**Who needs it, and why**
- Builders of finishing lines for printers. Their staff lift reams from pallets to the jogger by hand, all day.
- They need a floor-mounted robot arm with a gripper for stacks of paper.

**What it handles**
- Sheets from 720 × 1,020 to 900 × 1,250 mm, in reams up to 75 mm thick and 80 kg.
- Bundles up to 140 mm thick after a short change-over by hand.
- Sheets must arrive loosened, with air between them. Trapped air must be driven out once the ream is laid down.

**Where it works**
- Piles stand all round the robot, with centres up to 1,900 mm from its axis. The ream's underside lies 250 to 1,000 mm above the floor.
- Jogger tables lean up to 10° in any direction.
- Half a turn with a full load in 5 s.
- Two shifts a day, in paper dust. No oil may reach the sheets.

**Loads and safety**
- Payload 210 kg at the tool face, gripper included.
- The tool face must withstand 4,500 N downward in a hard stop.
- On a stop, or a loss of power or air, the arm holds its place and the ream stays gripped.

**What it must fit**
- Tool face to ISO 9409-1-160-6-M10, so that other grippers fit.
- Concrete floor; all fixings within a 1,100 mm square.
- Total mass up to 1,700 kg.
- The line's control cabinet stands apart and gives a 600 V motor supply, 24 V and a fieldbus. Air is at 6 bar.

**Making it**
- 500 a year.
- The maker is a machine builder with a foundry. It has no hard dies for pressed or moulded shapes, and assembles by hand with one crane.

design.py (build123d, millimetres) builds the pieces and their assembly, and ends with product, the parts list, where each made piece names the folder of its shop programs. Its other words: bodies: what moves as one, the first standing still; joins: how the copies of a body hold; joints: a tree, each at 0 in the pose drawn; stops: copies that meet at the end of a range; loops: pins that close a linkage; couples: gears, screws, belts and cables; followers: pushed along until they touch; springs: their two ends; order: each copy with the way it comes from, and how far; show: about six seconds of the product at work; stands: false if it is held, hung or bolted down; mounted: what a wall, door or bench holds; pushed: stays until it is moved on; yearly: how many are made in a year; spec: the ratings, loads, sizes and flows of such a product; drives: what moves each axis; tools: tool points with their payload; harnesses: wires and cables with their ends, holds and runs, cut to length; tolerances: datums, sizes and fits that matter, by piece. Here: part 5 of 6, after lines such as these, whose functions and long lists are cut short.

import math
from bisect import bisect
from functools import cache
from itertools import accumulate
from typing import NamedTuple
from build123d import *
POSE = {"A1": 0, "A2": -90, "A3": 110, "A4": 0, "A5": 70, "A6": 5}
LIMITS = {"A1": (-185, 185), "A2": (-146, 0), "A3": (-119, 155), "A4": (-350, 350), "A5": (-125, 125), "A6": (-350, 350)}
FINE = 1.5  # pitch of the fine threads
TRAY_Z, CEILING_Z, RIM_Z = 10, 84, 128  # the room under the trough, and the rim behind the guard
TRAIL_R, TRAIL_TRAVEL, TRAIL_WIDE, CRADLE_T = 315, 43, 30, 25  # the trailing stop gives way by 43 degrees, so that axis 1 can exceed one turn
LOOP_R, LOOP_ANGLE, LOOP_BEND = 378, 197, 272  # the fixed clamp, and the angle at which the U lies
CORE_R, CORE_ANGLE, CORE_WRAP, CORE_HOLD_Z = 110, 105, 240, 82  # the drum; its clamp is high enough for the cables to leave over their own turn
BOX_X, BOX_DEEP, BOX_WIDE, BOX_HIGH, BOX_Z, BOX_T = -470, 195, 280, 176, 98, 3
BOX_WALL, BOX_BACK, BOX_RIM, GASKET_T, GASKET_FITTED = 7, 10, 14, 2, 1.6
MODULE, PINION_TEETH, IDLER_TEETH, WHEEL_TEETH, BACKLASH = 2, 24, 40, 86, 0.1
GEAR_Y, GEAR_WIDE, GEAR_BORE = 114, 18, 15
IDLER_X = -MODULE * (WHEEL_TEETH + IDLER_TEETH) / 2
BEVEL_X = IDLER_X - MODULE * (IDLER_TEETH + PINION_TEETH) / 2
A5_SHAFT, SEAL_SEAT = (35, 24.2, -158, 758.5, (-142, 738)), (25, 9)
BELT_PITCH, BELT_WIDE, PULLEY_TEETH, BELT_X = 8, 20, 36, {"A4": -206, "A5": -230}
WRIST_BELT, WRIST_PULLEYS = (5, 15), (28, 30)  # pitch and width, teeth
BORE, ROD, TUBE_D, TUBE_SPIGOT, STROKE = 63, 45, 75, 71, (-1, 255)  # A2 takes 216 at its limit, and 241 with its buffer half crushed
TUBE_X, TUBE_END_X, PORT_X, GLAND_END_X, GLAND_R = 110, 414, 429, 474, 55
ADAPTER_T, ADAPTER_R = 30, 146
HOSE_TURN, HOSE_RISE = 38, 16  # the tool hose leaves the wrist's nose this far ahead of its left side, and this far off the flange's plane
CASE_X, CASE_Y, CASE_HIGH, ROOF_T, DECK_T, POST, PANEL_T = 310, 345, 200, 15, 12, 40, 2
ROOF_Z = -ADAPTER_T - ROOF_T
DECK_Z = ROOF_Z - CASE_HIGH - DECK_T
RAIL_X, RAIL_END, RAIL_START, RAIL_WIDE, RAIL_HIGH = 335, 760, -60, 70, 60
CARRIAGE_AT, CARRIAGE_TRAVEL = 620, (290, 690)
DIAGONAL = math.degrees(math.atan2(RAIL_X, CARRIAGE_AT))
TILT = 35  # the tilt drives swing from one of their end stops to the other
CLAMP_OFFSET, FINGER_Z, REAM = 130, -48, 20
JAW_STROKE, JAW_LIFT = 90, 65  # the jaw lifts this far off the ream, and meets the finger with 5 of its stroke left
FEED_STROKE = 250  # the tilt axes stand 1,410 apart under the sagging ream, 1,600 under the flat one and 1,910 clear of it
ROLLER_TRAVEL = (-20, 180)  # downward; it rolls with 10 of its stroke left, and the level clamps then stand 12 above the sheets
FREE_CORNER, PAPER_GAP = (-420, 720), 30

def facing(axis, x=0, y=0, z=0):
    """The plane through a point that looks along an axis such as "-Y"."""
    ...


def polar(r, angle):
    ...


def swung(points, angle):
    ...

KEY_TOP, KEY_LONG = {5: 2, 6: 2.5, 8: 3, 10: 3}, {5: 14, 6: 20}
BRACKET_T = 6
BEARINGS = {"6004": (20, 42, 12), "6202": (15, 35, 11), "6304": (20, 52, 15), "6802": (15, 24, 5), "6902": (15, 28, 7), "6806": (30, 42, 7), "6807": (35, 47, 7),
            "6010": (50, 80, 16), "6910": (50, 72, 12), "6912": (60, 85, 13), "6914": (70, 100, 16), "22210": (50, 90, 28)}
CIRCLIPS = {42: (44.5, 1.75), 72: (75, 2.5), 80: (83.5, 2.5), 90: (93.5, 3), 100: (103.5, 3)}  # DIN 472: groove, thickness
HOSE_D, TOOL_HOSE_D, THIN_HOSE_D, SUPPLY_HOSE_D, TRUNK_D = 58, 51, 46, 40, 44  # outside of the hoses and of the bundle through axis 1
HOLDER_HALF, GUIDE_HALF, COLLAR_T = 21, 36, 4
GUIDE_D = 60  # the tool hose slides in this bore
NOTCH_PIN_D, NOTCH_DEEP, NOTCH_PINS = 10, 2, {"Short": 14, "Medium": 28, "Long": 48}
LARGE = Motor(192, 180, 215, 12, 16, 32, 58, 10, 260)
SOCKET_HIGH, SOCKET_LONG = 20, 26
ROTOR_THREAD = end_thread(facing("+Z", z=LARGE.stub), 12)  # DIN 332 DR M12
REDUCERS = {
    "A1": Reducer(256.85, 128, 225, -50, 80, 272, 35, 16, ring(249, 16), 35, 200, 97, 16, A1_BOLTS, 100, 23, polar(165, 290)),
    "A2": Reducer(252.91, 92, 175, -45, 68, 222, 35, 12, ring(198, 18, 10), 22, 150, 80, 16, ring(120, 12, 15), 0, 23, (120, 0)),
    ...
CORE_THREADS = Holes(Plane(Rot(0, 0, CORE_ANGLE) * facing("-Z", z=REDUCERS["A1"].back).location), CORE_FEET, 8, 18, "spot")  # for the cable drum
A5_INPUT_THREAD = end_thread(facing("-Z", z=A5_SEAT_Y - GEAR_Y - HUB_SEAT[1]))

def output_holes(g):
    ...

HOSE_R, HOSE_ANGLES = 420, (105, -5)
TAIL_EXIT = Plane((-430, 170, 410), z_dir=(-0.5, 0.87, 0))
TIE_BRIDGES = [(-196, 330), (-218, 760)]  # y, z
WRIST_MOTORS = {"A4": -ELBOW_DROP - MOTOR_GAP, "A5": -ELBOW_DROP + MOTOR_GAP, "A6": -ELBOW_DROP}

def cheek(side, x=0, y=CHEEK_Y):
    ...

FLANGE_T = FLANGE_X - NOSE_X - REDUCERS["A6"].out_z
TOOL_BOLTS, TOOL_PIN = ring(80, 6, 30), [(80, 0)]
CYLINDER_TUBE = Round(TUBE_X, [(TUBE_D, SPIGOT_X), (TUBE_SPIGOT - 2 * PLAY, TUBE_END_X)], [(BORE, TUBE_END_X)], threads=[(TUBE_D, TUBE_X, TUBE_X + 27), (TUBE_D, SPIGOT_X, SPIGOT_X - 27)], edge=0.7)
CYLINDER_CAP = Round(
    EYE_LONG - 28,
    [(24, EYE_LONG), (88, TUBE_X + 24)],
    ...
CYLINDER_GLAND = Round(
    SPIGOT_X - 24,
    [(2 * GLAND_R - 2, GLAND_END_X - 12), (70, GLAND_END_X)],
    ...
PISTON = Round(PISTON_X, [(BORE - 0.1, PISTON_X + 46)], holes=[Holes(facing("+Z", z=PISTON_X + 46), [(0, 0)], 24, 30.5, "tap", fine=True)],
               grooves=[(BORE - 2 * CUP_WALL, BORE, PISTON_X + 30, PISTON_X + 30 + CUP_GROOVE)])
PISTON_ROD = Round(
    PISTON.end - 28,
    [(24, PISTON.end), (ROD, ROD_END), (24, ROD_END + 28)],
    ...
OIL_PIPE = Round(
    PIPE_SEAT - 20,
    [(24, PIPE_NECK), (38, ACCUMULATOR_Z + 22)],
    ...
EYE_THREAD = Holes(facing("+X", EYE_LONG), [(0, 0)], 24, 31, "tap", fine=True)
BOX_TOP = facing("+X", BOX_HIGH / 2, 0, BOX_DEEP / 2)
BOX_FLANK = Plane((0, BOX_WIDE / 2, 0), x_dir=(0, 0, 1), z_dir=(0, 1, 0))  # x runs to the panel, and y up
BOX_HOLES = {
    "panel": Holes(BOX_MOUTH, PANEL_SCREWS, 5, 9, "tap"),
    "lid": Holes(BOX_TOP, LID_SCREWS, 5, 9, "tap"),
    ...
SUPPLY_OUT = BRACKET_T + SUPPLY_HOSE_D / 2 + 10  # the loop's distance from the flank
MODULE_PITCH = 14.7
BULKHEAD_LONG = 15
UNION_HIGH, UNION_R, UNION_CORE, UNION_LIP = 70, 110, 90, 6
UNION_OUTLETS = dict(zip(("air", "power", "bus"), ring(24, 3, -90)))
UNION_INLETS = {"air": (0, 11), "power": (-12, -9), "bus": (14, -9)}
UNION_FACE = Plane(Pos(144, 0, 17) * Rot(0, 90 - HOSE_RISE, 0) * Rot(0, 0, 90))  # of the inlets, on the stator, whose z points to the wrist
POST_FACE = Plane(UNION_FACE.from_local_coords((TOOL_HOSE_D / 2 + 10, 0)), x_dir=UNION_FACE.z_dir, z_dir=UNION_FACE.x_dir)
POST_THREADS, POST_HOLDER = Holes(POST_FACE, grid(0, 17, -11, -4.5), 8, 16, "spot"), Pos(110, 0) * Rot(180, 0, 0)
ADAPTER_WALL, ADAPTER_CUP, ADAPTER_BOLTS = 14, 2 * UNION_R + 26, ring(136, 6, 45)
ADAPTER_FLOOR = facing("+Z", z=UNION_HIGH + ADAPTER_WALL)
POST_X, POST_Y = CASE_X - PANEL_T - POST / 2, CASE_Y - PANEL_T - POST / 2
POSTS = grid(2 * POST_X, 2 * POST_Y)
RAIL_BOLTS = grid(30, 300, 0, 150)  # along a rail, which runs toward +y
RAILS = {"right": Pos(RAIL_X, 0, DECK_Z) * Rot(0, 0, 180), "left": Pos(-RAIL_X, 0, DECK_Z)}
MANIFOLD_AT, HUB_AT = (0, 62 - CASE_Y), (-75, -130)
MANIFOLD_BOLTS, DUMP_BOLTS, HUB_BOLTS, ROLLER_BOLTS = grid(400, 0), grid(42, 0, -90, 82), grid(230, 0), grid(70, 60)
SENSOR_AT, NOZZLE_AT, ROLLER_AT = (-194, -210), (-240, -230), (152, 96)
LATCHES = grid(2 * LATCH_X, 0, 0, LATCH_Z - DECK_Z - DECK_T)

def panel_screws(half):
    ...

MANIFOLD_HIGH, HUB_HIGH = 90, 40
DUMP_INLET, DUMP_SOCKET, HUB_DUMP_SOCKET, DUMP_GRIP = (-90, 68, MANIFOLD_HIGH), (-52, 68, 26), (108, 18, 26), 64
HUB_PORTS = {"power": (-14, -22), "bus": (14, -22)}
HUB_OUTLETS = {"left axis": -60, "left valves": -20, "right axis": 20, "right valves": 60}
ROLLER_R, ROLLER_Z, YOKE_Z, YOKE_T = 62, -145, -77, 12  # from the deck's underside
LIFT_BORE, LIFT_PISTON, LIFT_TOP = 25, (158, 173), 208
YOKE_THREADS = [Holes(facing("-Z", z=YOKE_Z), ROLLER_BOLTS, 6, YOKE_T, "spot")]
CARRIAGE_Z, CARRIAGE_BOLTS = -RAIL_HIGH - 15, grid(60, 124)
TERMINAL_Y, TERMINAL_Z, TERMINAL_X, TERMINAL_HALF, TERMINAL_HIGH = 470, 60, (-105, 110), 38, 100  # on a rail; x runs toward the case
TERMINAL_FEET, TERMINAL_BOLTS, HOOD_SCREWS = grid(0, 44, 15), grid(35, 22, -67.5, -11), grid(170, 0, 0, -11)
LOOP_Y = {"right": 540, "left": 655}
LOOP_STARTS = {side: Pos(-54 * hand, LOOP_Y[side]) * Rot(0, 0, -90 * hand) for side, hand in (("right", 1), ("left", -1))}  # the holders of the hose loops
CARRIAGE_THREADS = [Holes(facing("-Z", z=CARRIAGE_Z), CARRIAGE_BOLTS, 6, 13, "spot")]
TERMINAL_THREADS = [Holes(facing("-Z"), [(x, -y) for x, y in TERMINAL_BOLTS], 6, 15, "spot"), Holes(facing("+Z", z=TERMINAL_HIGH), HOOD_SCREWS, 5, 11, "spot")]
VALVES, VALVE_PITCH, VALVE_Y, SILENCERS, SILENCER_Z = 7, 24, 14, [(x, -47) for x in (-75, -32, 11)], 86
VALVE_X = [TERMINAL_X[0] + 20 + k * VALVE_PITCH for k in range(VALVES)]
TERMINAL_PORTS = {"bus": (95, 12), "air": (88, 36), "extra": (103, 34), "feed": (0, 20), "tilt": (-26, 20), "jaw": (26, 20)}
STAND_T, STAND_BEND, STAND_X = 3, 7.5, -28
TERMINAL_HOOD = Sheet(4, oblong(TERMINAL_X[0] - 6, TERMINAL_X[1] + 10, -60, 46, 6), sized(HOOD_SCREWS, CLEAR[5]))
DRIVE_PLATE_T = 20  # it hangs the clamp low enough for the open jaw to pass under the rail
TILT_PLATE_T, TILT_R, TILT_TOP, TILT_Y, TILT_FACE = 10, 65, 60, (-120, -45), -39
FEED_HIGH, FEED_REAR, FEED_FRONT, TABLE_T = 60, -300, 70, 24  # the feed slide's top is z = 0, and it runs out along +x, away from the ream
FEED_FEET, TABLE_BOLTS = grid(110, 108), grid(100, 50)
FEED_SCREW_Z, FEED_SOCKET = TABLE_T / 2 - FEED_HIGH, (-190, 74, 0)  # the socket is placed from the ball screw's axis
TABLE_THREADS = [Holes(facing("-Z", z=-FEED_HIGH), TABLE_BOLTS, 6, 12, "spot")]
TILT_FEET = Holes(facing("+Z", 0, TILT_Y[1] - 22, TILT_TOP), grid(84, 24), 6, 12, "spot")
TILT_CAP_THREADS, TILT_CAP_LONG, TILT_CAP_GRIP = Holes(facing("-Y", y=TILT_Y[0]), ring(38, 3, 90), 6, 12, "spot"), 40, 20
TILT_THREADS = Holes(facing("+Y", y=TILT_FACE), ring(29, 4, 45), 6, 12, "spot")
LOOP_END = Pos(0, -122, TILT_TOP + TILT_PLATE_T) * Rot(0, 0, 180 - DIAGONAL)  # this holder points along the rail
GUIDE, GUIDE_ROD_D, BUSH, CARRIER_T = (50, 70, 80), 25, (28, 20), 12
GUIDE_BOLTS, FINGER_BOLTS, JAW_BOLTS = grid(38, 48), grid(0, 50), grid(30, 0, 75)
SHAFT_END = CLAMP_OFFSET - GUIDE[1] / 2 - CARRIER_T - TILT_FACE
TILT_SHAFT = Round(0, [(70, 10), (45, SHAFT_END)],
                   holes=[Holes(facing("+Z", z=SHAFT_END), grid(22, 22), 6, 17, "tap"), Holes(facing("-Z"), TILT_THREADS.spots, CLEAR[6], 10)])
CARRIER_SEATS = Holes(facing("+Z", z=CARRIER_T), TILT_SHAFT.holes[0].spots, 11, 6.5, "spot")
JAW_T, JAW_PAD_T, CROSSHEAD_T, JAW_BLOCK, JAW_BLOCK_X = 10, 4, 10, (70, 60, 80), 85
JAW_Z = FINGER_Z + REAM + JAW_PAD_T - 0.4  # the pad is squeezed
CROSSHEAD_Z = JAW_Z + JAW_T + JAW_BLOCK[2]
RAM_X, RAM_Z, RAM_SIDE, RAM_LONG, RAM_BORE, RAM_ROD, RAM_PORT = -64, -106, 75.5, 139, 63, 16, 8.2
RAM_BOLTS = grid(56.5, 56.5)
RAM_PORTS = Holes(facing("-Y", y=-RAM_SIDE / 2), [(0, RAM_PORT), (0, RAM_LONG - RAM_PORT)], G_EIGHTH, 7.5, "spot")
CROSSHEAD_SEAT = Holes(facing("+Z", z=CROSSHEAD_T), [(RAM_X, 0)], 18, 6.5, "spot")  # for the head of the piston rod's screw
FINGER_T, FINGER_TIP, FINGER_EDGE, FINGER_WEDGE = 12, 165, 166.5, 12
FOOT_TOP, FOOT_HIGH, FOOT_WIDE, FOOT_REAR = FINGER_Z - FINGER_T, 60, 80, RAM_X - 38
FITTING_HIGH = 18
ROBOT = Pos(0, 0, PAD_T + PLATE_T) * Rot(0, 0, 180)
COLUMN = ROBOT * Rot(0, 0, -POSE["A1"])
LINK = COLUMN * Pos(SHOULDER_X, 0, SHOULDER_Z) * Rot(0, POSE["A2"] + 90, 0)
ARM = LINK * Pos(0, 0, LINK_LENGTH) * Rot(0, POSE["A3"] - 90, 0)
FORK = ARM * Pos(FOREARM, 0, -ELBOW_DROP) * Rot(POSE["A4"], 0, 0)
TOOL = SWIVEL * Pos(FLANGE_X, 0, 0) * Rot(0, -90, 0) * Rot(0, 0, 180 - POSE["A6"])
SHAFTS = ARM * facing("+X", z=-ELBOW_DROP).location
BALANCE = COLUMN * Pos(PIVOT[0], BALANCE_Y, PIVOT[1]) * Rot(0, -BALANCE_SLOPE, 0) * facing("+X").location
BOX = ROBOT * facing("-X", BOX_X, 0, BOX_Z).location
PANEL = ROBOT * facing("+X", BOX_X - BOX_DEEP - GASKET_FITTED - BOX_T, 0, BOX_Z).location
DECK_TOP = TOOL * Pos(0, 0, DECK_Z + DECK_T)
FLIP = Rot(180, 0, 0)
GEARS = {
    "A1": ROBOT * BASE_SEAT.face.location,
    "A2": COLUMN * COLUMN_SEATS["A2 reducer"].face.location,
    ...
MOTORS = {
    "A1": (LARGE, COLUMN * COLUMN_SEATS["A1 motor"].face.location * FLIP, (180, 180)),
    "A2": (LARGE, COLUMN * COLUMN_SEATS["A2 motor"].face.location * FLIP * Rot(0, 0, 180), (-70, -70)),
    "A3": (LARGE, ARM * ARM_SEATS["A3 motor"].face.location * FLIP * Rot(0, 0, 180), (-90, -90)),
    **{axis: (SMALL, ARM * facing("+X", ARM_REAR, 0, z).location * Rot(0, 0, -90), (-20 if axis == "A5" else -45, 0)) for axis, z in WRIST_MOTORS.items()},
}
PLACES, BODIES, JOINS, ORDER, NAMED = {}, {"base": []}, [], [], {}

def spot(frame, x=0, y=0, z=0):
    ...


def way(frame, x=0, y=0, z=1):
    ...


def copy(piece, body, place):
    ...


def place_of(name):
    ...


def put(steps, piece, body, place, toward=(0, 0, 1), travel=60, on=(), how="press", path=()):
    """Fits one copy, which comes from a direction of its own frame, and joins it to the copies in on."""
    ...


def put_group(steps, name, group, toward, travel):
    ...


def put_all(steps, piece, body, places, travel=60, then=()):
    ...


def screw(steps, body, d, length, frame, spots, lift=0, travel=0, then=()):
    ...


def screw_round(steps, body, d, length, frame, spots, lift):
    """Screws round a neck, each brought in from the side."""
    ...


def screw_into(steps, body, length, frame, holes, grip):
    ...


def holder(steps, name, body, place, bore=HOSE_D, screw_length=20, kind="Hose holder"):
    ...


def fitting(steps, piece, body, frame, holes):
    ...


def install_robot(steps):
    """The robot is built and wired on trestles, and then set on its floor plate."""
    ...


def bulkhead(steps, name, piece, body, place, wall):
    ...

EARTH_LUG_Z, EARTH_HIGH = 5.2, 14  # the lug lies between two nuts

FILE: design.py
def clamp_frames(side):
    """The carriage, the tilt drive, its flange and the clamp of one side."""
    hand = 1 if side == "right" else -1
    carriage = TOOL * Pos(hand * RAIL_X, -hand * CARRIAGE_AT, DECK_Z)
    drive = carriage * Pos(0, 0, CARRIAGE_Z - DRIVE_PLATE_T - FEED_HIGH - TILT_PLATE_T - TILT_TOP) * Rot(0, 0, 90 + DIAGONAL)
    flange = drive * Rot(0, hand * TILT, 0)
    return carriage, drive, flange, flange * Pos(0, CLAMP_OFFSET) * Rot(0, 0, 90 - 90 * hand)


def feed_frame(side):
    return clamp_frames(side)[1] * Pos(0, 0, FEED_HIGH + TILT_PLATE_T + TILT_TOP) * Rot(0, 0, 180 * (side == "right"))


def build_terminal(steps, side):
    foot, unit = TOOL * RAILS[side] * Pos(0, TERMINAL_Y), []
    place = foot * Pos(0, 0, TERMINAL_Z)
    holder(steps, f"{side} loop start", "gripper", TOOL * RAILS[side] * LOOP_STARTS[side], SUPPLY_HOSE_D)
    put(steps, "Terminal stand", "gripper", foot * Plane.YZ.offset(STAND_X).location, (0, 1, 0))
    screw(steps, "gripper", 6, 12, foot, TERMINAL_FEET, STAND_T)
    valves = [copy("Valve slice", "gripper", place * Pos(x, VALVE_Y)) for x in VALVE_X]
    unit.append({"put": [copy("Valve terminal", "gripper", place), *valves, *[copy("Silencer", "gripper", place * Pos(x, y, SILENCER_Z)) for x, y in SILENCERS]]})
    put(unit, "Terminal hood", "gripper", place * Pos(0, 0, TERMINAL_HIGH))
    screw_into(unit, "gripper", 12, place, TERMINAL_THREADS[1], TERMINAL_HOOD.t)
    put_group(steps, f"{side} terminal", unit, [0, 0, 1], 60)
    screw_into(steps, "gripper", 16, place, TERMINAL_THREADS[0], STAND_T)


def build_slides(steps, side):
    carriage, drive, flange, _ = clamp_frames(side)
    rail, feed, unit = TOOL * RAILS[side], feed_frame(side), []
    slide, table, tilt = (f"{side} {body}" for body in ("slide", "table", "clamp"))
    steps.append({"put": [copy("Linear axis", "gripper", rail), copy("Axis carriage", slide, carriage)], "from": [0, 0, -1], "travel": 60})
    screw(steps, "gripper", 8, 25, rail, RAIL_BOLTS, DECK_T)
    build_terminal(steps, side)
    put(steps, "Drive plate", slide, feed, (0, 0, -1))
    screw_into(steps, slide, 30, carriage, CARRIAGE_THREADS[0], DRIVE_PLATE_T)
    motor = feed * Pos(0, 0, FEED_SCREW_Z) * Rot(180 * (side == "left"), 0, 0)
    steps.append({"put": [copy("Feed slide", slide, feed), copy("Feed table", table, feed), copy("Feed motor", table, motor)], "from": [0, 0, -1], "travel": 60})
    screw(steps, slide, 6, 16, feed * FLIP, FEED_FEET, 7)
    unit.append({"put": [copy("Tilt drive", table, drive), copy("Tilt cap", table, drive), copy("Tilt flange", tilt, flange)]})
    screw_into(unit, table, 30, drive, TILT_CAP_THREADS, TILT_CAP_GRIP)
    put(unit, "Tilt plate", table, drive * Pos(0, 0, TILT_TOP))
    screw_into(unit, table, 20, drive, TILT_FEET, TILT_PLATE_T)
    holder(unit, f"{side} loop end", table, drive * LOOP_END, SUPPLY_HOSE_D)
    put_group(steps, f"{side} tilt drive", unit, [0, 0, -1], 80)
    screw_into(steps, table, 20, feed, TABLE_THREADS[0], TILT_PLATE_T)
    shaft = flange * TILT_THREADS.face.location
    put(steps, "Tilt shaft", tilt, shaft)
    screw_into(steps, tilt, 20, flange, TILT_THREADS, TILT_SHAFT.outside[0][1])
    put(steps, "Clamp carrier", tilt, shaft * Pos(0, 0, SHAFT_END))
    screw_into(steps, tilt, 20, shaft, TILT_SHAFT.holes[0], CARRIER_T - CARRIER_SEATS.depth)


def build_clamp(steps, side):
    """The cylinder's screws are drawn tight last, with the jaw shut, so that its rod lines up with the guide."""
    *_, flange, clamp = clamp_frames(side)
    tilt, jaw, down, unit, head = f"{side} clamp", f"{side} jaw", (0, 0, -1), [], []
    guide, under, top = put(unit, "Guide block", tilt, clamp), clamp * Pos(0, 0, FOOT_TOP - FOOT_HIGH) * FLIP, clamp * Pos(0, 0, CROSSHEAD_Z)
    for z, toward in ((FINGER_Z, down), (FINGER_Z + GUIDE[2] - BUSH[1], (0, 0, 1))):
        put(unit, "Guide bush", tilt, clamp * Pos(0, 0, z), toward, on=[guide])
    put(unit, "Finger", tilt, clamp * Pos(0, 0, FOOT_TOP), down)
    put(unit, "Cylinder foot", tilt, clamp, down)
    put(unit, "Finger packer", tilt, under)
    screw(unit, tilt, 8, 100, under, FINGER_BOLTS, FINGER_T)
    ram = clamp * Pos(RAM_X, 0, RAM_Z) * Rot(0, 0, 180 * (side == "left"))
    unit.append({"put": [copy("Jaw cylinder", tilt, ram), copy("Jaw piston", jaw, ram)], "from": way(clamp), "travel": 160})
    screw(unit, tilt, 8, 25, under * Pos(RAM_X), RAM_BOLTS)
    fitting(unit, "Air fitting", tilt, ram, RAM_PORTS)
    upper = put(head, "Upper jaw", jaw, clamp * Pos(0, 0, JAW_Z))
    put(head, "Jaw block", jaw, clamp * Pos(0, 0, JAW_Z + JAW_T))
    put(head, "Crosshead", jaw, top)
    screw(head, jaw, 8, 100, top, JAW_BOLTS, CROSSHEAD_T)
    put(head, "Jaw pad", jaw, clamp * Pos(0, 0, JAW_Z - JAW_PAD_T), down, on=[upper], how="glue")
    put(head, "Guide rod", jaw, top, down)
    screw(head, jaw, 12, 30, top, [(0, 0)], CROSSHEAD_T)
    put_group(unit, jaw, head, way(clamp), 180)
    screw(unit, jaw, 10, 16, top, CROSSHEAD_SEAT.spots, CROSSHEAD_T - CROSSHEAD_SEAT.depth)
    put_group(steps, tilt, unit, way(flange, 0, 1, 0), 60)
    screw(steps, tilt, 6, 80, flange * facing("+Y", y=CLAMP_OFFSET + GUIDE[1] / 2).location, GUIDE_BOLTS)


def build_union(steps):
    rotor, stator, unit = place_of("Tool flange-1") * Pos(0, 0, FLANGE_T), TOOL * Rot(0, 0, POSE["A6"] - 90 - HOSE_TURN), []
    unit.append({"put": [copy("Union rotor", "gripper", rotor), copy("Union stator", "swivel", stator)]})
    for z, side in ((-11, -1), (UNION_HIGH - 13, 1)):
        put(unit, "Dowel 10x24", "gripper", rotor * Pos(*TOOL_PIN[0], z), (0, 0, side), 25, on=["Union rotor-1"])
    put(unit, "Hose post", "swivel", stator * POST_FACE.location)
    screw_into(unit, "swivel", 20, stator, POST_THREADS, BRACKET_T)
    holder(unit, "hose end", "swivel", stator * POST_FACE.location * POST_HOLDER, TOOL_HOSE_D, 16)
    put_group(steps, "rotary union", unit, way(rotor), 60)
    put(steps, "Gripper adapter", "gripper", rotor, travel=80)
    screw(steps, "gripper", 10, 100, rotor * ADAPTER_FLOOR.location, TOOL_BOLTS)


def build_gripper(steps):
    build_union(steps)
    frame = []
    put(frame, "Gripper deck", "gripper", TOOL * Pos(0, 0, DECK_Z))
    put_all(frame, "Corner post", "gripper", [DECK_TOP * Pos(x, y) * Rot(0, 0, turn) for (x, y), turn in zip(POSTS, (180, 90, 270, 0))])
    screw(frame, "gripper", 12, 35, DECK_TOP * FLIP, POSTS, DECK_T)
    for unit, at, bolts in ((("Regulator block", "Dump valve"), MANIFOLD_AT, MANIFOLD_BOLTS), (("Fieldbus hub",), HUB_AT, HUB_BOLTS)):
        frame.append({"put": [copy(piece, "gripper", DECK_TOP * Pos(*at)) for piece in unit], "from": [0, 0, 1], "travel": 60})
        screw(frame, "gripper", 6, 16, DECK_TOP * Pos(*at), bolts, 6)
    screw(frame, "gripper", 6, 75, DECK_TOP * Pos(*MANIFOLD_AT), DUMP_BOLTS, DUMP_GRIP)
    for piece, at in (("Stack sensor", SENSOR_AT), ("Air nozzle", NOZZLE_AT)):
        put(frame, piece, "gripper", TOOL * Pos(*at, DECK_Z), (0, 0, -1))
    roller = TOOL * Pos(*ROLLER_AT, DECK_Z)
    frame.append({"put": [copy("Roller cylinder", "gripper", roller), copy("Roller yoke", "yoke", roller)], "path": [way(roller, 0, 0, 2), way(roller, -150, 0, 0), way(roller, 0, 0, 300)]})
    screw(frame, "gripper", 6, 16, roller, ROLLER_BOLTS, DECK_T + 6)
    frame.append({"put": [copy("Roller fork", "yoke", roller), copy("Smoothing roller", "roller", roller * facing("+Y", z=ROLLER_Z).location)], "from": [0, 0, -1], "travel": 40})
    screw_into(frame, "yoke", 12, roller, YOKE_THREADS[0], 4)
    for side in RAILS:
        build_slides(frame, side)
        build_clamp(frame, side)
    put(frame, "Gripper roof", "gripper", TOOL * Pos(0, 0, ROOF_Z))
    screw(frame, "gripper", 12, 35, TOOL, POSTS, -ADAPTER_T)
    put_group(steps, "gripper", frame, [0, 0, -1], 200)
    screw_round(steps, "gripper", 10, 30, TOOL, ADAPTER_BOLTS, ADAPTER_WALL - ADAPTER_T)


HOSE_LOOP = [(-277, 264, -344), (-461, 253, -408), (-657, 221, -394), (-797, 173, -262), (-808, 132, -74), (-702, 111, 94), (-532, 107, 202), (-345, 108, 259)]
WEAR_RING = Plane((1080, 590, 231), z_dir=(1, 0.16, -0.44))


def spring_seats():
    return [NAMED[name][1] * Pos(-half - COLLAR_T) for name, half in (("hose start", HOLDER_HALF), ("rear guide", GUIDE_HALF))]


def hose_loop():
    """The middle line of the tool hose between the spring's seats, on the arm."""
    start, end = (Plane(ARM.inverse() * seat) for seat in spring_seats())
    return Edge.make_spline([start.origin, *map(Vector, HOSE_LOOP), end.origin], [-start.x_dir, end.x_dir])


def dress_hose(steps):
    """Spring and ring are pushed on the hose before it is laid in its holders."""
    steps.append({"put": [copy("Hose spring", "arm", ARM)], "in_place": "threaded"})
    put(steps, "Wear ring", "arm", ARM * WEAR_RING.location)


def close_covers(steps):
    put(steps, "Box lid", "base", BOX * BOX_TOP.offset(GASKET_FITTED).location, path=[(0, 0, 5), (220, 0, 0)])
    screw_into(steps, "base", 12, BOX, BOX_HOLES["lid"], GASKET_FITTED + BOX_T)  # the lid is bare under their heads, and earthed by them
    front, panel = DECK_TOP * facing("-Y", y=PANEL_T - CASE_Y).location, []
    put(panel, "Front panel", "gripper", front)
    put(panel, "Window grommet", "gripper", front, travel=10, on=["Front panel-1"], how="snap")
    for k, at in enumerate(LATCHES):
        bulkhead(panel, f"handle {k}", "Panel handle", "gripper", front * Pos(*at, PANEL_T) * FLIP, PANEL_T)
    steps += [{"group": "front panel", "steps": panel}, {"put": ["@front panel"], "path": [way(front, 0, 0, 20), way(front, 0, 250, 0)]}]
    screw(steps, "gripper", 5, 12, front, panel_screws(POST_X), PANEL_T)
    rear = DECK_TOP * Rot(0, 0, 180) * facing("-Y", y=PANEL_T - CASE_Y).location
    put(steps, "Rear panel", "gripper", rear, (0, 1, 0), 250)
    screw(steps, "gripper", 5, 12, rear, panel_screws(POST_X), PANEL_T)
    put(steps, "Window grommet", "gripper", rear, travel=10, on=["Rear panel-1"], how="snap")
    for turn in (90, -90):
        side = DECK_TOP * Rot(0, 0, turn) * facing("-Y", y=PANEL_T - CASE_X).location
        put(steps, "Side panel", "gripper", side, (0, 1, 0), 250)
        put(steps, "Side cover", "gripper", side * Pos(0, 0, PANEL_T), (0, 1, 0), 250)
        screw(steps, "gripper", 5, 12, side, panel_screws(POST_Y), 2 * PANEL_T)


REAM_CORNERS = [(clamp_frames(side)[3] * Pos(PAPER_GAP, 0, FINGER_Z)).position for side in RAILS]
REAM_SPAN = (REAM_CORNERS[1] - REAM_CORNERS[0]).length


def take_ream(steps):
    place = Plane((REAM_CORNERS[0] + REAM_CORNERS[1]) / 2, x_dir=REAM_CORNERS[1] - REAM_CORNERS[0], z_dir=(0, 0, 1)).location
    put(steps, "Ream", "ream", place, (0, 1, 0), 1000)


for stage in (install_robot, build_gripper, dress_hose, close_covers, take_ream):
    stage(ORDER)


# ================================================================ joints, gearing and drives
def hinge(name, on, moves, frame, travel=None):
    joint = {"name": name, "type": "hinge", "on": on, "moves": moves, "at": spot(frame), "axis": way(frame)}
    return joint | {"range": list(travel)} if travel else joint


def axis_joint(name, on, moves, frame):
    return hinge(name, on, moves, frame, [limit - POSE[name] for limit in LIMITS[name]])


def slide(name, on, moves, frame, travel):
    return hinge(name, on, moves, frame, travel) | {"type": "slide"}


def couple(follows, drive, ratio, follower, driver, **more):
    return {"follows": follows, "drive": drive, "ratio": ratio, "between": [NAMED.get(follower, follower), NAMED.get(driver, driver)], **more}


def geared(follows, axis, sign=1):
    return couple(follows, axis, sign * REDUCERS[axis].ratio, f"{axis} reducer input-1", f"{axis} reducer output-1", unit=True)


ABOUT_Y = facing("+Y").location
JOINTS = [
    axis_joint("A1", "base", "column", GEARS["A1"] * FLIP),
    axis_joint("A2", "column", "link arm", GEARS["A2"] * FLIP),
    axis_joint("A3", "link arm", "arm", GEARS["A3"] * FLIP),
    axis_joint("A4", "arm", "fork", GEARS["A4"]),
    axis_joint("A5", "fork", "swivel", FORK * ABOUT_Y),
    axis_joint("A6", "swivel", "gripper", GEARS["A6"]),
    *[hinge(f"{axis} rotor", on, f"{axis} rotor", MOTORS[axis][1]) for axis, on in (("A1", "column"), ("A2", "column"), ("A3", "arm"), ("A4", "arm"), ("A5", "arm"))],
    hinge("A4 shaft", "arm", "A4 shaft", SHAFTS),
    hinge("A5 shaft", "fork", "A5 shaft", SHAFTS * Pos(0, 0, A5_SHAFT[3])),
    hinge("A6 shaft", "fork", "A6 shaft", SHAFTS * Pos(0, 0, A5_SHAFT[3])),
    *[hinge(name, on, name, FORK * cheek(side, x, GEAR_Y).location) for name, on, side, x in (
        ("A5 pinion", "fork", "right", BEVEL_X), ("A5 idler", "fork", "right", IDLER_X), ("A5 wheel", "fork", "right", 0), ("A6 pinion", "fork", "left", BEVEL_X), ("A6 wheel", "swivel", "left", 0))],
    hinge("jockey", "fork", "jockey", place_of("Jockey roller-1")),
    hinge("trailing stop", "base", "trailing stop", place_of("Stop cradle-1") * Pos(0, 0, CRADLE_T / 2), (-TRAIL_TRAVEL, TRAIL_TRAVEL)),
    hinge("A6 input", "swivel", "A6 input", GEARS["A6"]),
    hinge("balancer pivot", "column", "cylinder", BALANCE * ABOUT_Y),
    slide("balancer stroke", "cylinder", "rod", BALANCE * Pos(0, 0, GLAND_END_X), STROKE),
    slide("roller lift", "gripper", "yoke", place_of("Roller yoke-1") * facing("-Z", z=LIFT_PISTON[0]).location, ROLLER_TRAVEL),
    hinge("roller", "yoke", "roller", place_of("Smoothing roller-1")),
    slide("ream", "gripper", "ream", place_of("Ream-1") * ABOUT_Y, (0, 1000)) | {"loose": True},
]
# Turning A4 also turns the shafts of A5 and A6 once, and A5 that of A6; the controller takes this share out
COUPLES = [
    *[geared(f"{axis} rotor", axis, sign) for axis, sign in (("A1", 1), ("A2", -1), ("A3", 1))],
    geared("A4 shaft", "A4"),
    geared("A5 wheel", "A5", -1),
    geared("A6 input", "A6"),
    couple("A6 wheel", "A6 input", -1, "A6 wheel bevel", "A6 input bevel"),
    couple("A5 idler", "A5 wheel", -WHEEL_TEETH / IDLER_TEETH, "Idler gear-1", "Spur wheel-1"),
    couple("A5 pinion", "A5 idler", -IDLER_TEETH / PINION_TEETH, "Spur pinion-1", "Idler gear-1"),
    couple("A6 pinion", "A6 wheel", WRIST_PULLEYS[1] / WRIST_PULLEYS[0], "Small wrist pulley-1", "Large wrist pulley-1", belt="Wrist belt-1"),
    couple("A5 shaft", "A5 pinion", 1, "Hollow bevel gear-1", "Large bevel gear-1"),
    couple("A6 shaft", "A6 pinion", 1, "A6 shaft bevel", "Slip bevel gear-1"),
    *[couple(f"{axis} rotor", f"{axis} shaft", 1, f"Motor pulley-{k}", f"{axis} tube pulley-1", belt=f"Arm belt-{k}") for k, axis in enumerate(BELT_X, 1)],
]

# Rated: 27 Nm (A1 to A3) or 11 Nm (A4 to A6) x ratio x 0.8, or less where the reducer bears less.
# The arm and 210 kg of gripper and load put up to 8,700 Nm on A2; the counterbalance leaves at most 4,300 to the drive.
RATINGS = {"A1": (5500, 13500, 86), "A2": (5400, 13500, 84), "A3": (5100, 11000, 84), "A4": (1450, 3600, 100), "A5": (1200, 3000, 110), "A6": (850, 2100, 184)}
DRIVES = [
    {"joint": axis, "by": [NAMED[axis]["stator"], NAMED[axis]["rotor"]], "rated": rated, "peak": peak, "speed": speed, "brake": True}
    | ({"with": "A4"} if axis in ("A5", "A6") else {})
    for axis, (rated, peak, speed) in RATINGS.items()
]
for k, side in enumerate(RAILS, 1):
    carriage, drive, flange, clamp = clamp_frames(side)
    outward = carriage * facing("-Y" if side == "right" else "+Y", z=-42).location
    JOINTS += [
        slide(f"{side} format", "gripper", f"{side} slide", outward, [y - CARRIAGE_AT for y in CARRIAGE_TRAVEL]),
        slide(f"{side} feed", f"{side} slide", f"{side} table", feed_frame(side) * facing("+X", z=-43).location, (0, FEED_STROKE)),
        hinge(f"{side} tilt", f"{side} table", f"{side} clamp", drive * facing("+Y" if side == "right" else "-Y", y=TILT_Y[1] - 15).location, (-TILT, 0)),
        slide(f"{side} jaw", f"{side} clamp", f"{side} jaw", clamp, (-REAM, JAW_LIFT)),
    ]
    # The cylinder pulls the jaw shut, and the ream hangs in it by friction.
    # The format is set to the sheet. The feed pushes the level finger 135 into the pile, and goes on 95 while the clamp tilts, so that the ream sags.
    # Format: 0.32 Nm at 3,000 rpm on a lead of 5. Feed: 0.19 Nm on a lead of 2.5. A ball screw passes nine tenths, and the servos give twice this at their peak.
    DRIVES += [
        {"joint": f"{side} format", "by": [f"Linear axis-{k}", f"Axis carriage-{k}"], "rated": 360, "peak": 720, "speed": 250, "brake": True},
        {"joint": f"{side} feed", "by": [f"Feed slide-{k}", f"Feed table-{k}"], "rated": 420, "peak": 840, "speed": 125, "brake": True},
        {"joint": f"{side} tilt", "by": [f"Tilt drive-{k}", f"Tilt flange-{k}"], "rated": 30, "peak": 30, "speed": 90},
        {"joint": f"{side} jaw", "by": [f"Jaw cylinder-{k}", f"Jaw piston-{k}"], "rated": 1750, "peak": 1750, "speed": 300},
    ]
DRIVES.append({"joint": "roller lift", "by": ["Roller cylinder-1", "Roller yoke-1"], "rated": 295, "peak": 295, "speed": 200})

SHOW = [
    {"move": {"A3": -20, "A5": 20, "roller lift": ROLLER_TRAVEL[0]}, "seconds": 0.8},
    {"move": {"A1": 100, "A2": 15, "A3": -32, "A5": 17, "A6": -20}, "seconds": 1.9},
    {"move": {"A2": 32, "A3": -42, "A4": 12, "A5": 0, "A6": -40}, "seconds": 1.1},
    {"move": {f"{side} jaw": JAW_LIFT for side in RAILS}, "seconds": 0.7},
    {"move": {f"{side} feed": FEED_STROKE for side in RAILS}, "seconds": 2.1, "steady": True},
    {"move": {f"{side} tilt": -TILT for side in RAILS} | {"roller lift": ROLLER_TRAVEL[1] - 10}, "seconds": 1.5},
]


# ================================================================ wiring
# The control cabinet stands apart; it holds the fuses, and its leads end at the connector box.
#   600 V link     six servo amplifiers -> motor connector -> one cable a motor: 18 A (A1 to A3), 8 A (A4 to A6)
#   24 V, 6 A      brake outputs -> motor connector -> two cores of each motor cable
#   24 V, 0.5 A    data socket -> resolver board -> 12 V excitation, 3.3 V logic -> one cable a resolver, with the winding's sensor
#   US 24 V, 2 A   power feed-throughs, pins 1 and 3 -> fieldbus hub -> stack sensor and the logic of the gripper's units; it can move nothing
#   UA 24 V, 10 A  power feed-throughs, pins 4 and 2 -> fieldbus hub -> dump valve, linear axes (4 A each), valve terminals' coils (1 A each)
#                  -> feed slides (3 A each, while the axes rest)
#   earth          motor connector -> one core to each motor, and so to column and arm; a lead each to base and box, panel and link arm
#   6 bar          air unions -> dump valve -> regulators -> valve terminals -> tilt drives, jaws, roller cylinder and nozzle
# The stop buttons open two monitored contactors in series in each of the link, the brake rail and UA. All ten servos lose their power and their brakes close.
# The dump valve shuts the air off and vents it, and the check valves then hold jaws, tilt drives and roller where they are, so that the ream stays gripped.
def resolver_nets(axis):
    """Four pairs, each across the socket's two rows; the last pin of each row takes a screen."""
    return ["EXC", f"{axis}_SIN_P", f"{axis}_COS_P", f"{axis}_TEMP", "GND", "GND", f"{axis}_SIN_N", f"{axis}_COS_N", "GND", "GND"]


def pin_to_pin(*cores):
    """The cores (net, colour, amps) of a straight cordset, from pin 1 on."""
    return [[net, str(pin), str(pin), colour, amps] for pin, (net, colour, amps) in enumerate(cores, 1)]


def cord(amps):
    """A cordset for an IO-Link port of class B (IEC 61131-9); motors and coils draw their amps from UA."""
    cores = pin_to_pin(("US", "brown", 0.2), ("UA", "white", amps), ("US_0V", "blue", 0.2), ("CQ", "black", 0.05), ("UA_0V", "grey", amps))
    return {"kind": "5x0.5 screened drag-chain cordset", "d": 6, "cores": cores}


DATA_NETS = ["+24V", "TX_P", "RX_P", "+24V", "GND", "TX_N", "RX_N", "GND"]
PAIRS = ("white", "green", "grey", "blue", "brown", "yellow", "pink", "red")
TOOL_LINES = {
    "air": ("fitting", {"kind": "PU hose 10x7 blue", "d": 10}),
    "power": ("M12 power 4", {"kind": "4x2.5 torsion robot cable grey", "d": 9,
                              "cores": pin_to_pin(("US", "brown", 2), ("UA_0V", "white", 10), ("US_0V", "blue", 2), ("UA", "black", 10))}),
    "bus": ("M12 4", {"kind": "Cat5 torsion robot cable green", "d": 6.5}),
}
THICK, THIN = "conduit 43", "conduit 34"


def through(frame, *points):
    return [spot(frame, *point) for point in points]


def plug(name, by, at, out, **more):
    """An end on a copy, in that copy's own frame."""
    return {"on": name, "by": by, "at": spot(place_of(name), *at), "out": way(place_of(name), *out), **more}


def clamps(*names):
    return {name: {"by": NAMED[name][0], "at": spot(NAMED[name][1]), "along": way(NAMED[name][1], 1, 0, 0)} for name in names}


def feed_throughs(where, side):
    return {f"{where} {line}": plug(NAMED[f"{where} {line}"], by, (0, 0, BULKHEAD_LONG if side > 0 else -16), (0, 0, side)) for line, (by, _) in TOOL_LINES.items()}


def tool_lines(start, end):
    return [cable | {"from": f"{start} {line}", "to": f"{end} {line}"} for line, (_, cable) in TOOL_LINES.items()]


def motor_contacts():
    """A module for each large motor, two for the wrist's, and the last for the 24 V brakes; earths and screens go to the frame beside them."""
    contacts = {"PE": (12, -50), "PE_PANEL": (-12, -50), "PE_LINK": (12, 50)}
    for k, (axis, module) in enumerate(zip(MOTORS, (0, 1, 2, 2.75, 3.25, 3.75))):
        contacts |= {f"{axis}_{phase}": (9 * n - 11, (module - 2.5) * MODULE_PITCH) for n, phase in enumerate("UVW")}
        contacts |= {f"{axis}_BRAKE{pole}": (4 * k - 12, 2.5 * MODULE_PITCH + row) for pole, row in (("+", -2), ("-", 2))}
        contacts[f"{axis}_PE"] = (15, (k - 2.5) * MODULE_PITCH)
    return {name: spot(place_of("Motor connector-1"), *at, 8) for name, at in contacts.items()}


def cable_set():
    """From the connector box through the loop in the base, up axis 1, round the column, through the link arm and on to the wrist's motors."""
    # Each screen is clamped all round in its M23 plug.
    ends = {"supply": plug("Motor connector-1", "screw", (0, 0, 8), (0, 0, 1), pins=motor_contacts(), amps=40)} | feed_throughs("base", 1) | feed_throughs("arm", 1)
    for name, out in (("base", (0.8, -0.6, 0)), ("panel", (0.96, -0.28, 0)), ("link", (0, -1, 0))):
        on, face = NAMED[f"{name} earth"]
        ends[f"{name} earth"] = {"on": on, "by": "ring M6", "at": spot(face, z=EARTH_LUG_Z), "out": way(face, *out), "row": way(face)}
    cables = tool_lines("base", "arm")
    for k, (axis, (m, _, _)) in enumerate(MOTORS.items()):
        ends[f"{axis} board"] = {"board": "Resolver board-1", "ref": f"J{k + 1}", "keyed": "numbered sleeves"}
        for use, by in (("power", "M23 6"), ("signal", "M23 12")):
            ends[f"{axis} {use}"] = plug(NAMED[axis][use], by, (SOCKET_LONG, 0, SOCKET_HIGH), (1, 0, 0), keyed="numbered sleeves and lengths")
        size, d, amps = (4, 13.5, 18) if m is LARGE else (1.5, 10, 8)
        cores = [("U", 1, "brown", amps), ("V", 2, "black", amps), ("W", 6, "grey", amps), ("PE", 3, "green-yellow", 0), ("BRAKE+", 4, "red 0.75 mm2", 1), ("BRAKE-", 5, "blue 0.75 mm2", 1)]
        cables += [
            {"kind": f"6x{size} screened torsion robot cable 1000 V", "d": d, "from": "supply", "to": f"{axis} power",
             "cores": [[net if net == "PE" else f"{axis}_{net}", f"{axis}_{net}", str(pin), colour, load] for net, pin, colour, load in cores]},
            {"kind": "8x0.14 screened twisted-pair torsion robot cable", "d": 5.4, "from": f"{axis} board", "to": f"{axis} signal",
             "cores": [[net, str(pin), str(pin), colour, 0.05] for pin, (net, colour) in enumerate(zip(resolver_nets(axis), (*PAIRS[:4], "drain", *PAIRS[4:], "drain")), 1)]},
        ]
    holds = clamps("interface", "box elbow", "box", "loop", "drum", "column", "disc left", "disc front", "elbow", "motors")
    holds["tail"] = {"at": spot(COLUMN * TAIL_EXIT.location, z=-70), "along": way(COLUMN * TAIL_EXIT.location)}
    for name, (y, z) in zip(("lower bridge", "upper bridge"), TIE_BRIDGES):
        holds[name] = {"tie": "Link arm-1", "at": spot(LINK, 0, y - HOSE_D / 2, z), "along": way(LINK)}
    drum, lying = COLUMN * Rot(0, 0, CORE_ANGLE), TRAY_Z + TRUNK_D / 2 + 1
    inner, outer = CORE_R + TRUNK_D / 2, 395
    wall = [polar(outer, LOOP_BEND - a) for a in (45, 20, 0)]
    bend = swung([((outer + inner) / 2 + u, v) for u, v in (polar((outer - inner) / 2, a) for a in (45, 90, 135))], LOOP_BEND)
    wrap = [polar(inner + 1, LOOP_BEND - a) for a in (0, 40, 80)]
    runs = [
        ["supply", 170, "box", 190, "loop"],
        {"cover": "ties", "via": [
            "loop", 1370, *through(ROBOT, *[(*p, lying) for p in wall + bend + wrap]), *through(drum, (*polar(inner + 3, 45), 60)), "drum",
            890, *through(drum, (116, -162, 88), (34, -192, 100), (-42, -125, 112), (-33, -20, 150), (0, 24, 263), (3, 6, 380)), "column"]},
        {"cover": "ties", "via": ["column", 760, *through(COLUMN, (-35, -15, 740), (-130, -40, 765), (-225, -35, 640), (-310, 5, 470)), "tail"]},
        ["supply", 260, *through(BOX, (-10, 35, 120), (15, 50, 45)), "base earth"],
        ["supply", 290, *through(PANEL, (-45, -40, 75), (5, -95, 75), (25, -112, 35)), "panel earth"],
        ["upper bridge", 290, *through(LINK, (0, -250, 900)), "link earth"],
        *[[f"{axis} board", 180, "box"] for axis in MOTORS],
        *[[f"base {line}", length, "interface"] for line, length in zip(TOOL_LINES, (145, 86, 93))],
        {"cover": "conduit 29", "via": ["interface", 365, *through(BOX * BOX_FLANK.location, *[(*p, SUPPLY_OUT) for p in ((130, -120), (55, -120), (5, -65))]), "box elbow"]},
        ["box elbow", 310, *through(BOX, (36, 150, 103), (25, 85, 112), (-20, 22, 105)), "box"],
        ["column", 420, *through(COLUMN, (-15, 7, 720), (-95, 45, 765), (-175, 85, 690)), "A1 power"],
        ["column", 400, *through(COLUMN, (-8, 0, 730), (-85, 28, 785), (-158, 55, 720)), "A1 signal"],
        *[["column", length, *through(COLUMN, (10, 30, 730), (45, 110, 745), (80, 175, 600), (205, y, 510)), f"A2 {use}"] for use, length, y in (("power", 720, 235), ("signal", 770, 255))],
        {"cover": THICK, "via": [
            "tail", 690, *through(COLUMN, (-430, 170, 410), (-485, 300, 400), (-420, 412, 382), (-270, 400, 370)), "disc left",
            822, *through(COLUMN, *[(*polar(HOSE_R, angle), 370) for angle in (83, 61, 39, 17)]), "disc front",
            980, *through(COLUMN, (400, -220, 385), (370, -350, 520), (350, -330, 700), (350, -245, 870)), "lower bridge",
            430, "upper bridge"]},
        {"cover": "spiral", "via": [
            "upper bridge", 1220, *through(LINK, (0, -265, 930), (0, -330, 1030)), *through(ARM, (20, -440, 15), (140, -510, 70), (260, -420, 125), (280, -260, 133)), "elbow"]},
        *[["elbow", length, f"arm {line}"] for line, length in zip(TOOL_LINES, (150, 102, 110))],
        {"cover": THIN, "via": ["elbow", 440, *through(ARM, (232, 8, 155), (130, 68, 182)), "motors"]},
        ["motors", 690, *through(ARM, (-140, 155, 130), (-190, 165, 20), (-205, 170, -120), (-160, 228, -198)), "A3 power"],
        ["motors", 590, *through(ARM, (-140, 170, 130), (-185, 200, 20), (-190, 230, -100), (-150, 280, -150)), "A3 signal"],
        ["motors", 500, *through(ARM, (-150, 158, 125), (-225, 150, -10), (-290, 110, -90)), "A4 power"],
        ["motors", 640, *through(ARM, (-150, 158, 75), (-205, 154, -140), (-255, 128, -243)), "A4 signal"],
        ["motors", 305, *through(ARM, (-170, 120, 190)), "A5 power"],
        ["motors", 360, *through(ARM, (-150, 140, 155), (-255, 110, 95)), "A5 signal"],
        ["motors", 370, *through(ARM, (-160, 138, 158), (-255, 110, 100)), "A6 power"],
        ["motors", 485, *through(ARM, (-150, 146, 115), (-205, 142, -10), (-255, 116, -75)), "A6 signal"],
    ]
    earth = [["PE", f"supply.{pin}", f"{name} earth.1", "6 mm2 fine-stranded green-yellow"] for pin, name in (("PE", "base"), ("PE_PANEL", "panel"), ("PE_LINK", "link"))]
    return {"name": "Cable set", "after": "Line guard-1", "ends": ends, "holds": holds, "runs": runs, "cables": cables, "wires": earth}


def data_lead():
    ends = {"socket": plug(NAMED["data"], "lead", (0, 0, BULKHEAD_LONG), (0, 0, 1), pitch=1.5), "board": {"board": "Resolver board-1", "ref": "J7", "keyed": "its length"}}
    wires = [[net, f"socket.{pin}", f"board.{pin}", f"AWG24 {colour}", 0.25] for pin, (net, colour) in enumerate(zip(DATA_NETS, PAIRS), 1)]
    run = {"cover": "twisted", "via": ["socket", 165, spot(PANEL, 5, 84, 72), "board"]}
    return {"name": "Data lead", "after": "Resolver board-1", "ends": ends, "runs": [run], "wires": wires}


def tool_hose():
    """It slides in the two guides on the rail; the loop behind the elbow gives the length that the wrist takes."""
    # The spring, 0.21 N a millimetre, spreads the loop with 80 N and more, and so draws the slack back.
    inlet = lambda line: tuple(UNION_FACE.from_local_coords((*UNION_INLETS[line], 8)))
    ends = feed_throughs("arm", -1) | {f"tool {line}": plug("Union stator-1", by, inlet(line), tuple(UNION_FACE.z_dir)) for line, (by, _) in TOOL_LINES.items()}
    guides = [spot(NAMED[name][1], x) for name in ("rear guide", "front guide") for x in (-GUIDE_HALF, GUIDE_HALF)]
    loop = through(ARM, (-250, 265, -330), (-440, 255, -400), (-630, 225, -395), (-780, 175, -270), (-795, 130, -80), (-695, 110, 85), (-530, 105, 195), (-335, 110, 260))
    # The bow stands out to the left, so that the hose reaches round the wrist at the ends of A4 and A5
    bow = through(ARM, (495, 205, 235), (655, 330, 250), (815, 465, 255), (985, 580, 235), (1165, 615, 155), (1295, 530, 20), (1300, 365, -100))
    runs = [
        *[[f"arm {line}", length, *through(ARM, (302 - k, 185, 100), (360 - k, 205, -41), (350 - k, 230, k - 211), (250, 250, k - 280), (90, 262, -232)), "hose start"]
          for line, length, k in zip(TOOL_LINES, (920, 840, 820), (0, 18, 36))],
        {"cover": "conduit 38", "via": ["hose start", 3900, *loop, *guides, *bow, "hose end"]},
        *[["hose end", length, f"tool {line}"] for line, length in zip(TOOL_LINES, (103, 59, 65))],
    ]
    return {"name": "Tool hose", "after": "@gripper", "ends": ends, "holds": clamps("hose start", "hose end"), "runs": runs, "cables": tool_lines("arm", "tool")}


def single(name, start, end, length, points, *cables, **cover):
    run = {"via": ["a", length, *points, "b"], **cover}
    return {"name": name, "after": "Window grommet-2", "ends": {"a": start, "b": end}, "runs": [run], "cables": [cable | {"from": "a", "to": "b"} for cable in cables]}


def air_hose(d, bore, colour="blue"):
    return {"kind": f"PU hose {d}x{bore} {colour}", "d": d}


def terminal_port(k, name, by="fitting", **more):
    x, z = TERMINAL_PORTS[name]
    return plug(f"Valve terminal-{k}", by, (x, -TERMINAL_HALF, z), (0, -1, 0), **more)


def clamp_hose(k, side):
    """From the valve terminal in a U beside the rail to the tilt plate, where the lines part."""
    (_, drive, flange, _), rail, hand = clamp_frames(side), TOOL * RAILS[side], 1 if side == "right" else -1
    mirrored = lambda frame, *points: through(frame, *[(hand * x, y, z) for x, y, z in points])
    start, end = f"{side} loop start", f"{side} loop end"
    ends = {
        "feed port": terminal_port(k, "feed", "M12 5"),
        "tilt ports": terminal_port(k, "tilt"),
        "jaw ports": terminal_port(k, "jaw"),
        "feed": plug(f"Feed motor-{k}", "M12 5", FEED_SOCKET, (1, 0, 0)),
        "tilt": plug(f"Tilt drive-{k}", "fitting", (hand * TILT_R, sum(TILT_Y) / 2, 0), (hand, 0, 0)),
        **{name: plug(f"Air fitting-{2 * k - 1 + n}", "fitting", (0, 0, FITTING_HIGH), (0, 0, 1), after=f"Air fitting-{2 * k}") for n, name in enumerate(("open", "shut"))},
    }
    holds = clamps(start, end) | {"shaft": {"tie": f"Tilt shaft-{k}", "at": spot(flange, 0, 0, -28), "along": way(flange, 0, 1, 0)}}
    loop = [(x, LOOP_Y[side] + y, z) for x, y, z in ((-58, 218, 22), (-72, 298, -42), (-96, 218, -108))]
    runs = [
        *[[name, LOOP_Y[side] - less, *mirrored(rail, (-35, y, 55), (-54, 450, 30)), start] for name, less, y in (("feed port", 260, 362), ("tilt ports", 285, 385), ("jaw ports", 270, 378))],
        {"cover": "conduit 29", "via": [start, 695, *mirrored(rail, *loop), end]},
        [end, 190, "feed"],
        [end, 215, *mirrored(drive, (105, -110, 55)), "tilt"],
        [end, 435, *mirrored(drive, (125, -85, 40), (95, -25, -50), (20, -25, -60)), "shaft"],
        ["shaft", 135, "open"],
        ["shaft", 125, *mirrored(flange, (-45, 40, 0)), "shut"],
    ]
    cables = [cord(3) | {"from": "feed port", "to": "feed"}, *[air_hose(4, 2.5, "black") | {"from": "tilt ports", "to": "tilt"}] * 2,
              *[air_hose(6, 4, "black") | {"from": "jaw ports", "to": name} for name in ("open", "shut")]]
    return {"name": f"{side.capitalize()} clamp hose", "after": "Window grommet-2", "ends": ends, "holds": holds, "runs": runs, "cables": cables}


def gripper_lines():
    up, ahead, back = (0, 0, 1), (0, 1, 0), (0, -1, 0)
    hub = lambda outlet: plug("Fieldbus hub-1", "M12 5", (HUB_OUTLETS[outlet], 46, 22), ahead, keyed="numbered sleeves")
    ways = {
        "right": {"axis": (490, (-35, 90, -225), (55, 175, -262), (180, 178, -287)), "valves": (775, (0, 40, -215), (105, 85, -212), (205, 10, -205), (238, -250, -188)),
                  "air": (428, (160, -170, -170), (245, -260, -162))},
        "left": {"axis": (335, (-150, 10, -250), (-180, -40, -295), (-198, -135, -290)), "valves": (490, (-140, 100, -208), (-235, 280, -187)),
                 "air": (760, (-20, -100, -170), (-120, 120, -165), (-245, 300, -162))},
    }
    inlets = {line: plug("Fieldbus hub-1", TOOL_LINES[line][0], (*at, HUB_HIGH + 8), up) for line, at in HUB_PORTS.items()} | {"air": plug("Dump valve-1", "fitting", DUMP_INLET, up)}
    for line, length, *points in (("air", 325, (0, -80, -140), (-40, -195, -92)), ("power", 290, (-42, -28, -180), (-80, -110, -102)), ("bus", 305, (5, -30, -175), (-40, -112, -106))):
        by, cable = TOOL_LINES[line]
        outlet = plug("Union rotor-1", by, (*UNION_OUTLETS[line], UNION_HIGH + UNION_LIP + 8), up)
        yield single(f"Gripper {line} line", outlet, inlets[line], length, through(TOOL, *points), cable)
    for k, (side, outlet) in enumerate(zip(RAILS, (90, -20)), 1):
        for use, start, end, cable in (
            ("axis", hub(f"{side} axis"), plug(f"Linear axis-{k}", "M12 5", (37, RAIL_START - 110, -30), (1, 0, 0)), cord(4)),
            ("valves", hub(f"{side} valves"), terminal_port(k, "bus", "M12 5"), cord(4)),
            ("air", plug("Regulator block-1", "fitting", (outlet, 45, 70), ahead), terminal_port(k, "air"), air_hose(8, 6)),
        ):
            length, *points = ways[side][use]
            yield single(f"{side.capitalize()} {use} line", start, end, length, through(TOOL, *points), cable)
        yield clamp_hose(k, side)
    yield single("Roller lines", terminal_port(1, "extra"), plug("Roller cylinder-1", "fitting", (25, -21, 110), back), 535, through(TOOL, (230, -280, -163)), *[air_hose(4, 2.5)] * 2)
    yield single("Sensor line", plug("Fieldbus hub-1", "M12 5", (-70, 15, HUB_HIGH + 8), up), plug("Stack sensor-1", "M12 5", (0, 0, 24), up), 210, through(TOOL, (-170, -162, -100)), cord(0))
    yield single("Dump valve line", plug("Fieldbus hub-1", "M12 5", HUB_DUMP_SOCKET, (1, 0, 0)), plug("Dump valve-1", "M12 5", DUMP_SOCKET, (1, 0, 0)),
                 260, through(TOOL, (130, -165, -219), (60, -217, -219)), cord(0.2))
    yield single("Nozzle line", terminal_port(2, "extra"), plug("Air nozzle-1", "fitting", (0, 0, 24), up), 725, through(TOOL, (-236, 100, -150), (-240, -170, -158)), air_hose(6, 4))


HARNESSES = [cable_set(), data_lead(), tool_hose(), *gripper_lines()]


# ================================================================ list of pieces
ORANGE = "#e4571e paint"


def threads(*patterns):
    """All the holes of these patterns as threads, as product lists them."""
    return [{"male": False, "d": h.d, "pitch": h.pitch, "from": spot(p), "to": spot(p, z=-h.depth)} for h in patterns for p in h.places()]


def stud(d, z0, z1, pitch=FINE, male=True):
    return [{"male": male, "d": d, "pitch": pitch, "from": [0, 0, z0], "to": [0, 0, z1]}]


def bought(name, finish, grams=None, material="steel", **more):
    return {"bought": name, "finish": finish, "material": material, **({"grams": grams} if grams else {}), **more}


MADE = {
    "Floor pad": ("mild steel S235", "dark grey paint"),
    "Floor plate": ("mild steel S235", "black paint"),
    "Cable tray": ("mild steel S235", "black paint"),
    "Cable drum": ("mild steel S235", "zinc steel"),
    "Base": ("ductile iron", ORANGE),
    "Cable guard": ("steel DC01", "#25272a paint"),
    "Guard strap": ("mild steel S235", "#25272a paint"),
    "Rotating column": ("ductile iron", ORANGE),
    "Link arm": ("ductile iron", ORANGE),
    "Arm housing": ("aluminium A356", ORANGE),
    "Wrist fork": ("aluminium A356", ORANGE),
    "Swivel housing": ("aluminium A356", ORANGE),
    "Stop cradle": ("structural steel S355", "blackened steel"),
    "Trailing stop": ("structural steel S355", "blackened steel"),
    "Stop keeper": ("structural steel S355", "blackened steel"),
    "Gauge holder": ("mild steel S235", "blackened steel"),
    **{f"{size} notch pin": ("steel C45", "blackened steel") for size in NOTCH_PINS},
    "Motor plate": ("structural steel S355", ORANGE),
    "Jack bar": ("mild steel S235", "blackened steel"),
    "Belt cover": ("mild steel S235", ORANGE),
    "Belt cover gasket": ("rubber NBR", "black rubber"),
    "Connector box": ("aluminium A356", "black paint"),
    "Lid gasket": ("rubber NBR", "black rubber"),
    "Panel gasket": ("rubber NBR", "black rubber"),
    "Box lid": ("mild steel S235", "black paint"),
    "Box panel": ("mild steel S235", "black paint"),
    "Resolver board": ("FR4", "green plastic"),
    "Interface holder": ("mild steel S235", "zinc steel"),
    "Trunk bracket": ("mild steel S235", "zinc steel"),
    "Hose rail": ("mild steel S235", "zinc steel"),
    "Clamp arm": ("mild steel S235", "zinc steel"),
    "Rating plate": ("aluminium 5052-H32", "aluminium"),
    "Line guard": ("stainless steel 304", "stainless steel"),
    "Hose post": ("mild steel S235", "zinc steel"),
    "Cross shaft": ("alloy steel 42CrMo4", "steel"),
    "Trunnion": ("steel C45", "steel"),
    "Idler pin": ("alloy steel 42CrMo4", "steel"),
    "Shaft coupling": ("steel C45", "steel"),
    "Shaft cap": ("aluminium 6061-T6", ORANGE),
    "Cheek plug": ("aluminium 6061-T6", ORANGE),
    "Left wrist cover": ("aluminium 6061-T6", "#25272a paint"),
    "Right wrist cover": ("aluminium 6061-T6", ORANGE),
    "Gear cap": ("aluminium 6061-T6", ORANGE),
    "Filler cap": ("aluminium 6061-T6", "black paint"),
    "Tool flange": ("steel C45", "blackened steel"),
    "A4 drive tube": ("structural steel S355", "steel"),
    "A5 drive tube": ("structural steel S355", "steel"),
    "A6 drive shaft": ("steel C45", "steel"),
    "A4 tube pulley": ("steel C45", "steel"),
    "A5 tube pulley": ("steel C45", "steel"),
    "Spur pinion": ("case-hardening steel 16MnCr5", "steel"),
    "Idler gear": ("case-hardening steel 16MnCr5", "steel"),
    "Spur wheel": ("case-hardening steel 16MnCr5", "steel"),
    "Jockey roller": ("steel C45", "blackened steel"),
    "Jockey eccentric": ("steel C45", "blackened steel"),
    "Balancer pin": ("alloy steel 42CrMo4", "blackened steel"),
    "Pin washer": ("steel C45", "blackened steel"),
    "Cylinder tube": ("structural steel S355", "black paint"),
    "Cylinder cap": ("alloy steel 42CrMo4", "black paint"),
    "Cylinder gland": ("ductile iron", "black paint"),
    "Piston": ("phosphor bronze", "bronze"),
    "Piston rod": ("alloy steel 42CrMo4", "chrome"),
    "Oil pipe": ("steel C45", "black paint"),
    "Cylinder eye": ("structural steel S355", "black paint"),
    "Gripper adapter": ("aluminium 6061-T6", "black paint"),
    "Gripper roof": ("aluminium 6061-T6", "aluminium"),
    "Gripper deck": ("aluminium 6061-T6", "black paint"),
    "Corner post": ("aluminium 6061-T6", "aluminium"),
    "Front panel": ("aluminium 5052-H32", "black paint"),
    "Rear panel": ("aluminium 5052-H32", "black paint"),
    "Side panel": ("aluminium 5052-H32", "black paint"),
    "Side cover": ("aluminium 5052-H32", "#d5d8cc paint"),
    "Drive plate": ("aluminium 6061-T6", "aluminium"),
    "Clamp carrier": ("aluminium 6061-T6", "aluminium"),
    "Terminal stand": ("mild steel S235", "black paint"),
    "Terminal hood": ("aluminium 5052-H32", "aluminium"),
    "Tilt plate": ("aluminium 6061-T6", "black paint"),
    "Tilt shaft": ("aluminium 6061-T6", "aluminium"),
    "Guide block": ("aluminium 6061-T6", "aluminium"),
    "Guide rod": ("alloy steel 42CrMo4", "chrome"),
    "Crosshead": ("structural steel S355", "zinc steel"),
    "Jaw block": ("aluminium 6061-T6", "aluminium"),
    "Cylinder foot": ("aluminium 6061-T6", "black paint"),
    "Finger packer": ("aluminium 6061-T6", "black paint"),
    "Upper jaw": ("stainless steel 304", "stainless steel"),
    "Jaw pad": ("rubber NBR", "black rubber"),
    "Finger": ("stainless steel 304", "stainless steel"),
}
PIECES = {name: {"folder": name.lower().replace(" ", "_"), "material": material, "finish": finish} for name, (material, finish) in MADE.items()}
for name, piece in (("Cylinder tube", CYLINDER_TUBE), ("Cylinder cap", CYLINDER_CAP), ("Cylinder gland", CYLINDER_GLAND), ("Piston", PISTON), ("Piston rod", PISTON_ROD), ("Oil pipe", OIL_PIPE)):
    turned_threads = [t for d, z0, z1 in piece.threads for t in stud(d, z0, z1, male=d in dict(piece.outside))]
    PIECES[name]["threads"] = turned_threads + threads(*[h for h in piece.holes if "tap" in h.kind])
PIECES["Cylinder eye"]["threads"] = threads(EYE_THREAD)

for axis, g in REDUCERS.items():
    unit = f"cycloidal reducer {axis}, {g.ratio}:1, {RATINGS[axis][0]} Nm, with main bearings, sealed and filled"
    PIECES |= {
        f"{axis} reducer case": bought(unit, ORANGE if axis in WRIST_MOTORS else "blackened steel", 320 * g.kg),
        f"{axis} reducer output": bought(unit, "steel", 590 * g.kg, threads=[] if g.out_grip else threads(output_holes(g))),
        f"{axis} reducer input": bought(unit, "steel", {"A1": 800, "A2": 1400, "A3": 2800, "A4": 1600, "A5": 250, "A6": 600}[axis]),
        f"{axis} main bearing": bought(unit, "chrome", 32 * g.kg),
        f"{axis} reducer seal": bought(unit, "black rubber", g.r, "rubber NBR"),
    }
for size, kg, rating in (("Large", 25, "27 Nm, 18 A"), ("Small", 10.5, "11 Nm, 8 A")):
    unit = f"AC servo motor {rating}, 600 V link, with 24 V brake and resolver"
    parts = {"housing": ("#1d1e20 paint", 0.27), "stator": ("copper", 0.34), "rotor": ("steel", 0.24), "brake": ("blackened steel", 0.1), "resolver": ("brass", 0.01), "bearing": ("chrome", 0.014), "socket": ("nickel", 0.006)}
    PIECES |= {f"{size} motor {part}": bought(unit, finish, round(1000 * kg * share)) for part, (finish, share) in parts.items()}
PIECES["Large motor rotor"]["threads"] = threads(ROTOR_THREAD)
PIECES["A1 reducer output"]["threads"] = threads(CORE_THREADS)
PIECES["A5 reducer input"]["threads"] = threads(A5_INPUT_THREAD)
for kind, (bore, outside, wide) in BEARINGS.items():
    unit = f"BEARING {kind}" if outside <= 42 and bore <= 25 else f"{'spherical roller' if kind == '22210' else 'ball'} bearing {kind}, {bore} x {outside} x {wide}, sealed"
    PIECES |= {f"Bearing {kind} {race}": bought(unit, "chrome") for race in ("inner", "outer")}
PIECES |= {name: {"bought": f"ISO4762 {name[6:]}", "finish": "blackened steel"} for name in PLACES if name.startswith("Screw")}
PIECES |= {name: bought(f"hinged conduit clamp, bore {name[12:]}", "black plastic", 110, "PA6-GF30") for name in PLACES if name.startswith("Hose holder")}
PIECES |= {f"Spring holder {bore}": bought(f"hinged conduit clamp with spring collar, bore {bore}", "black plastic", 130, "PA6-GF30") for bore in (TOOL_HOSE_D, GUIDE_D)}
PIECES |= {f"Circlip {bore}": bought(f"bore circlip DIN 472 {bore} x {t}", "blackened steel", material="spring steel", flexible=True) for bore, (_, t) in CIRCLIPS.items()}
PIECES |= {f"Key {w}x{w}": bought(f"parallel key DIN6885 A {w} x {w} x {long}, steel C45", "steel") for w, long in KEY_LONG.items()}
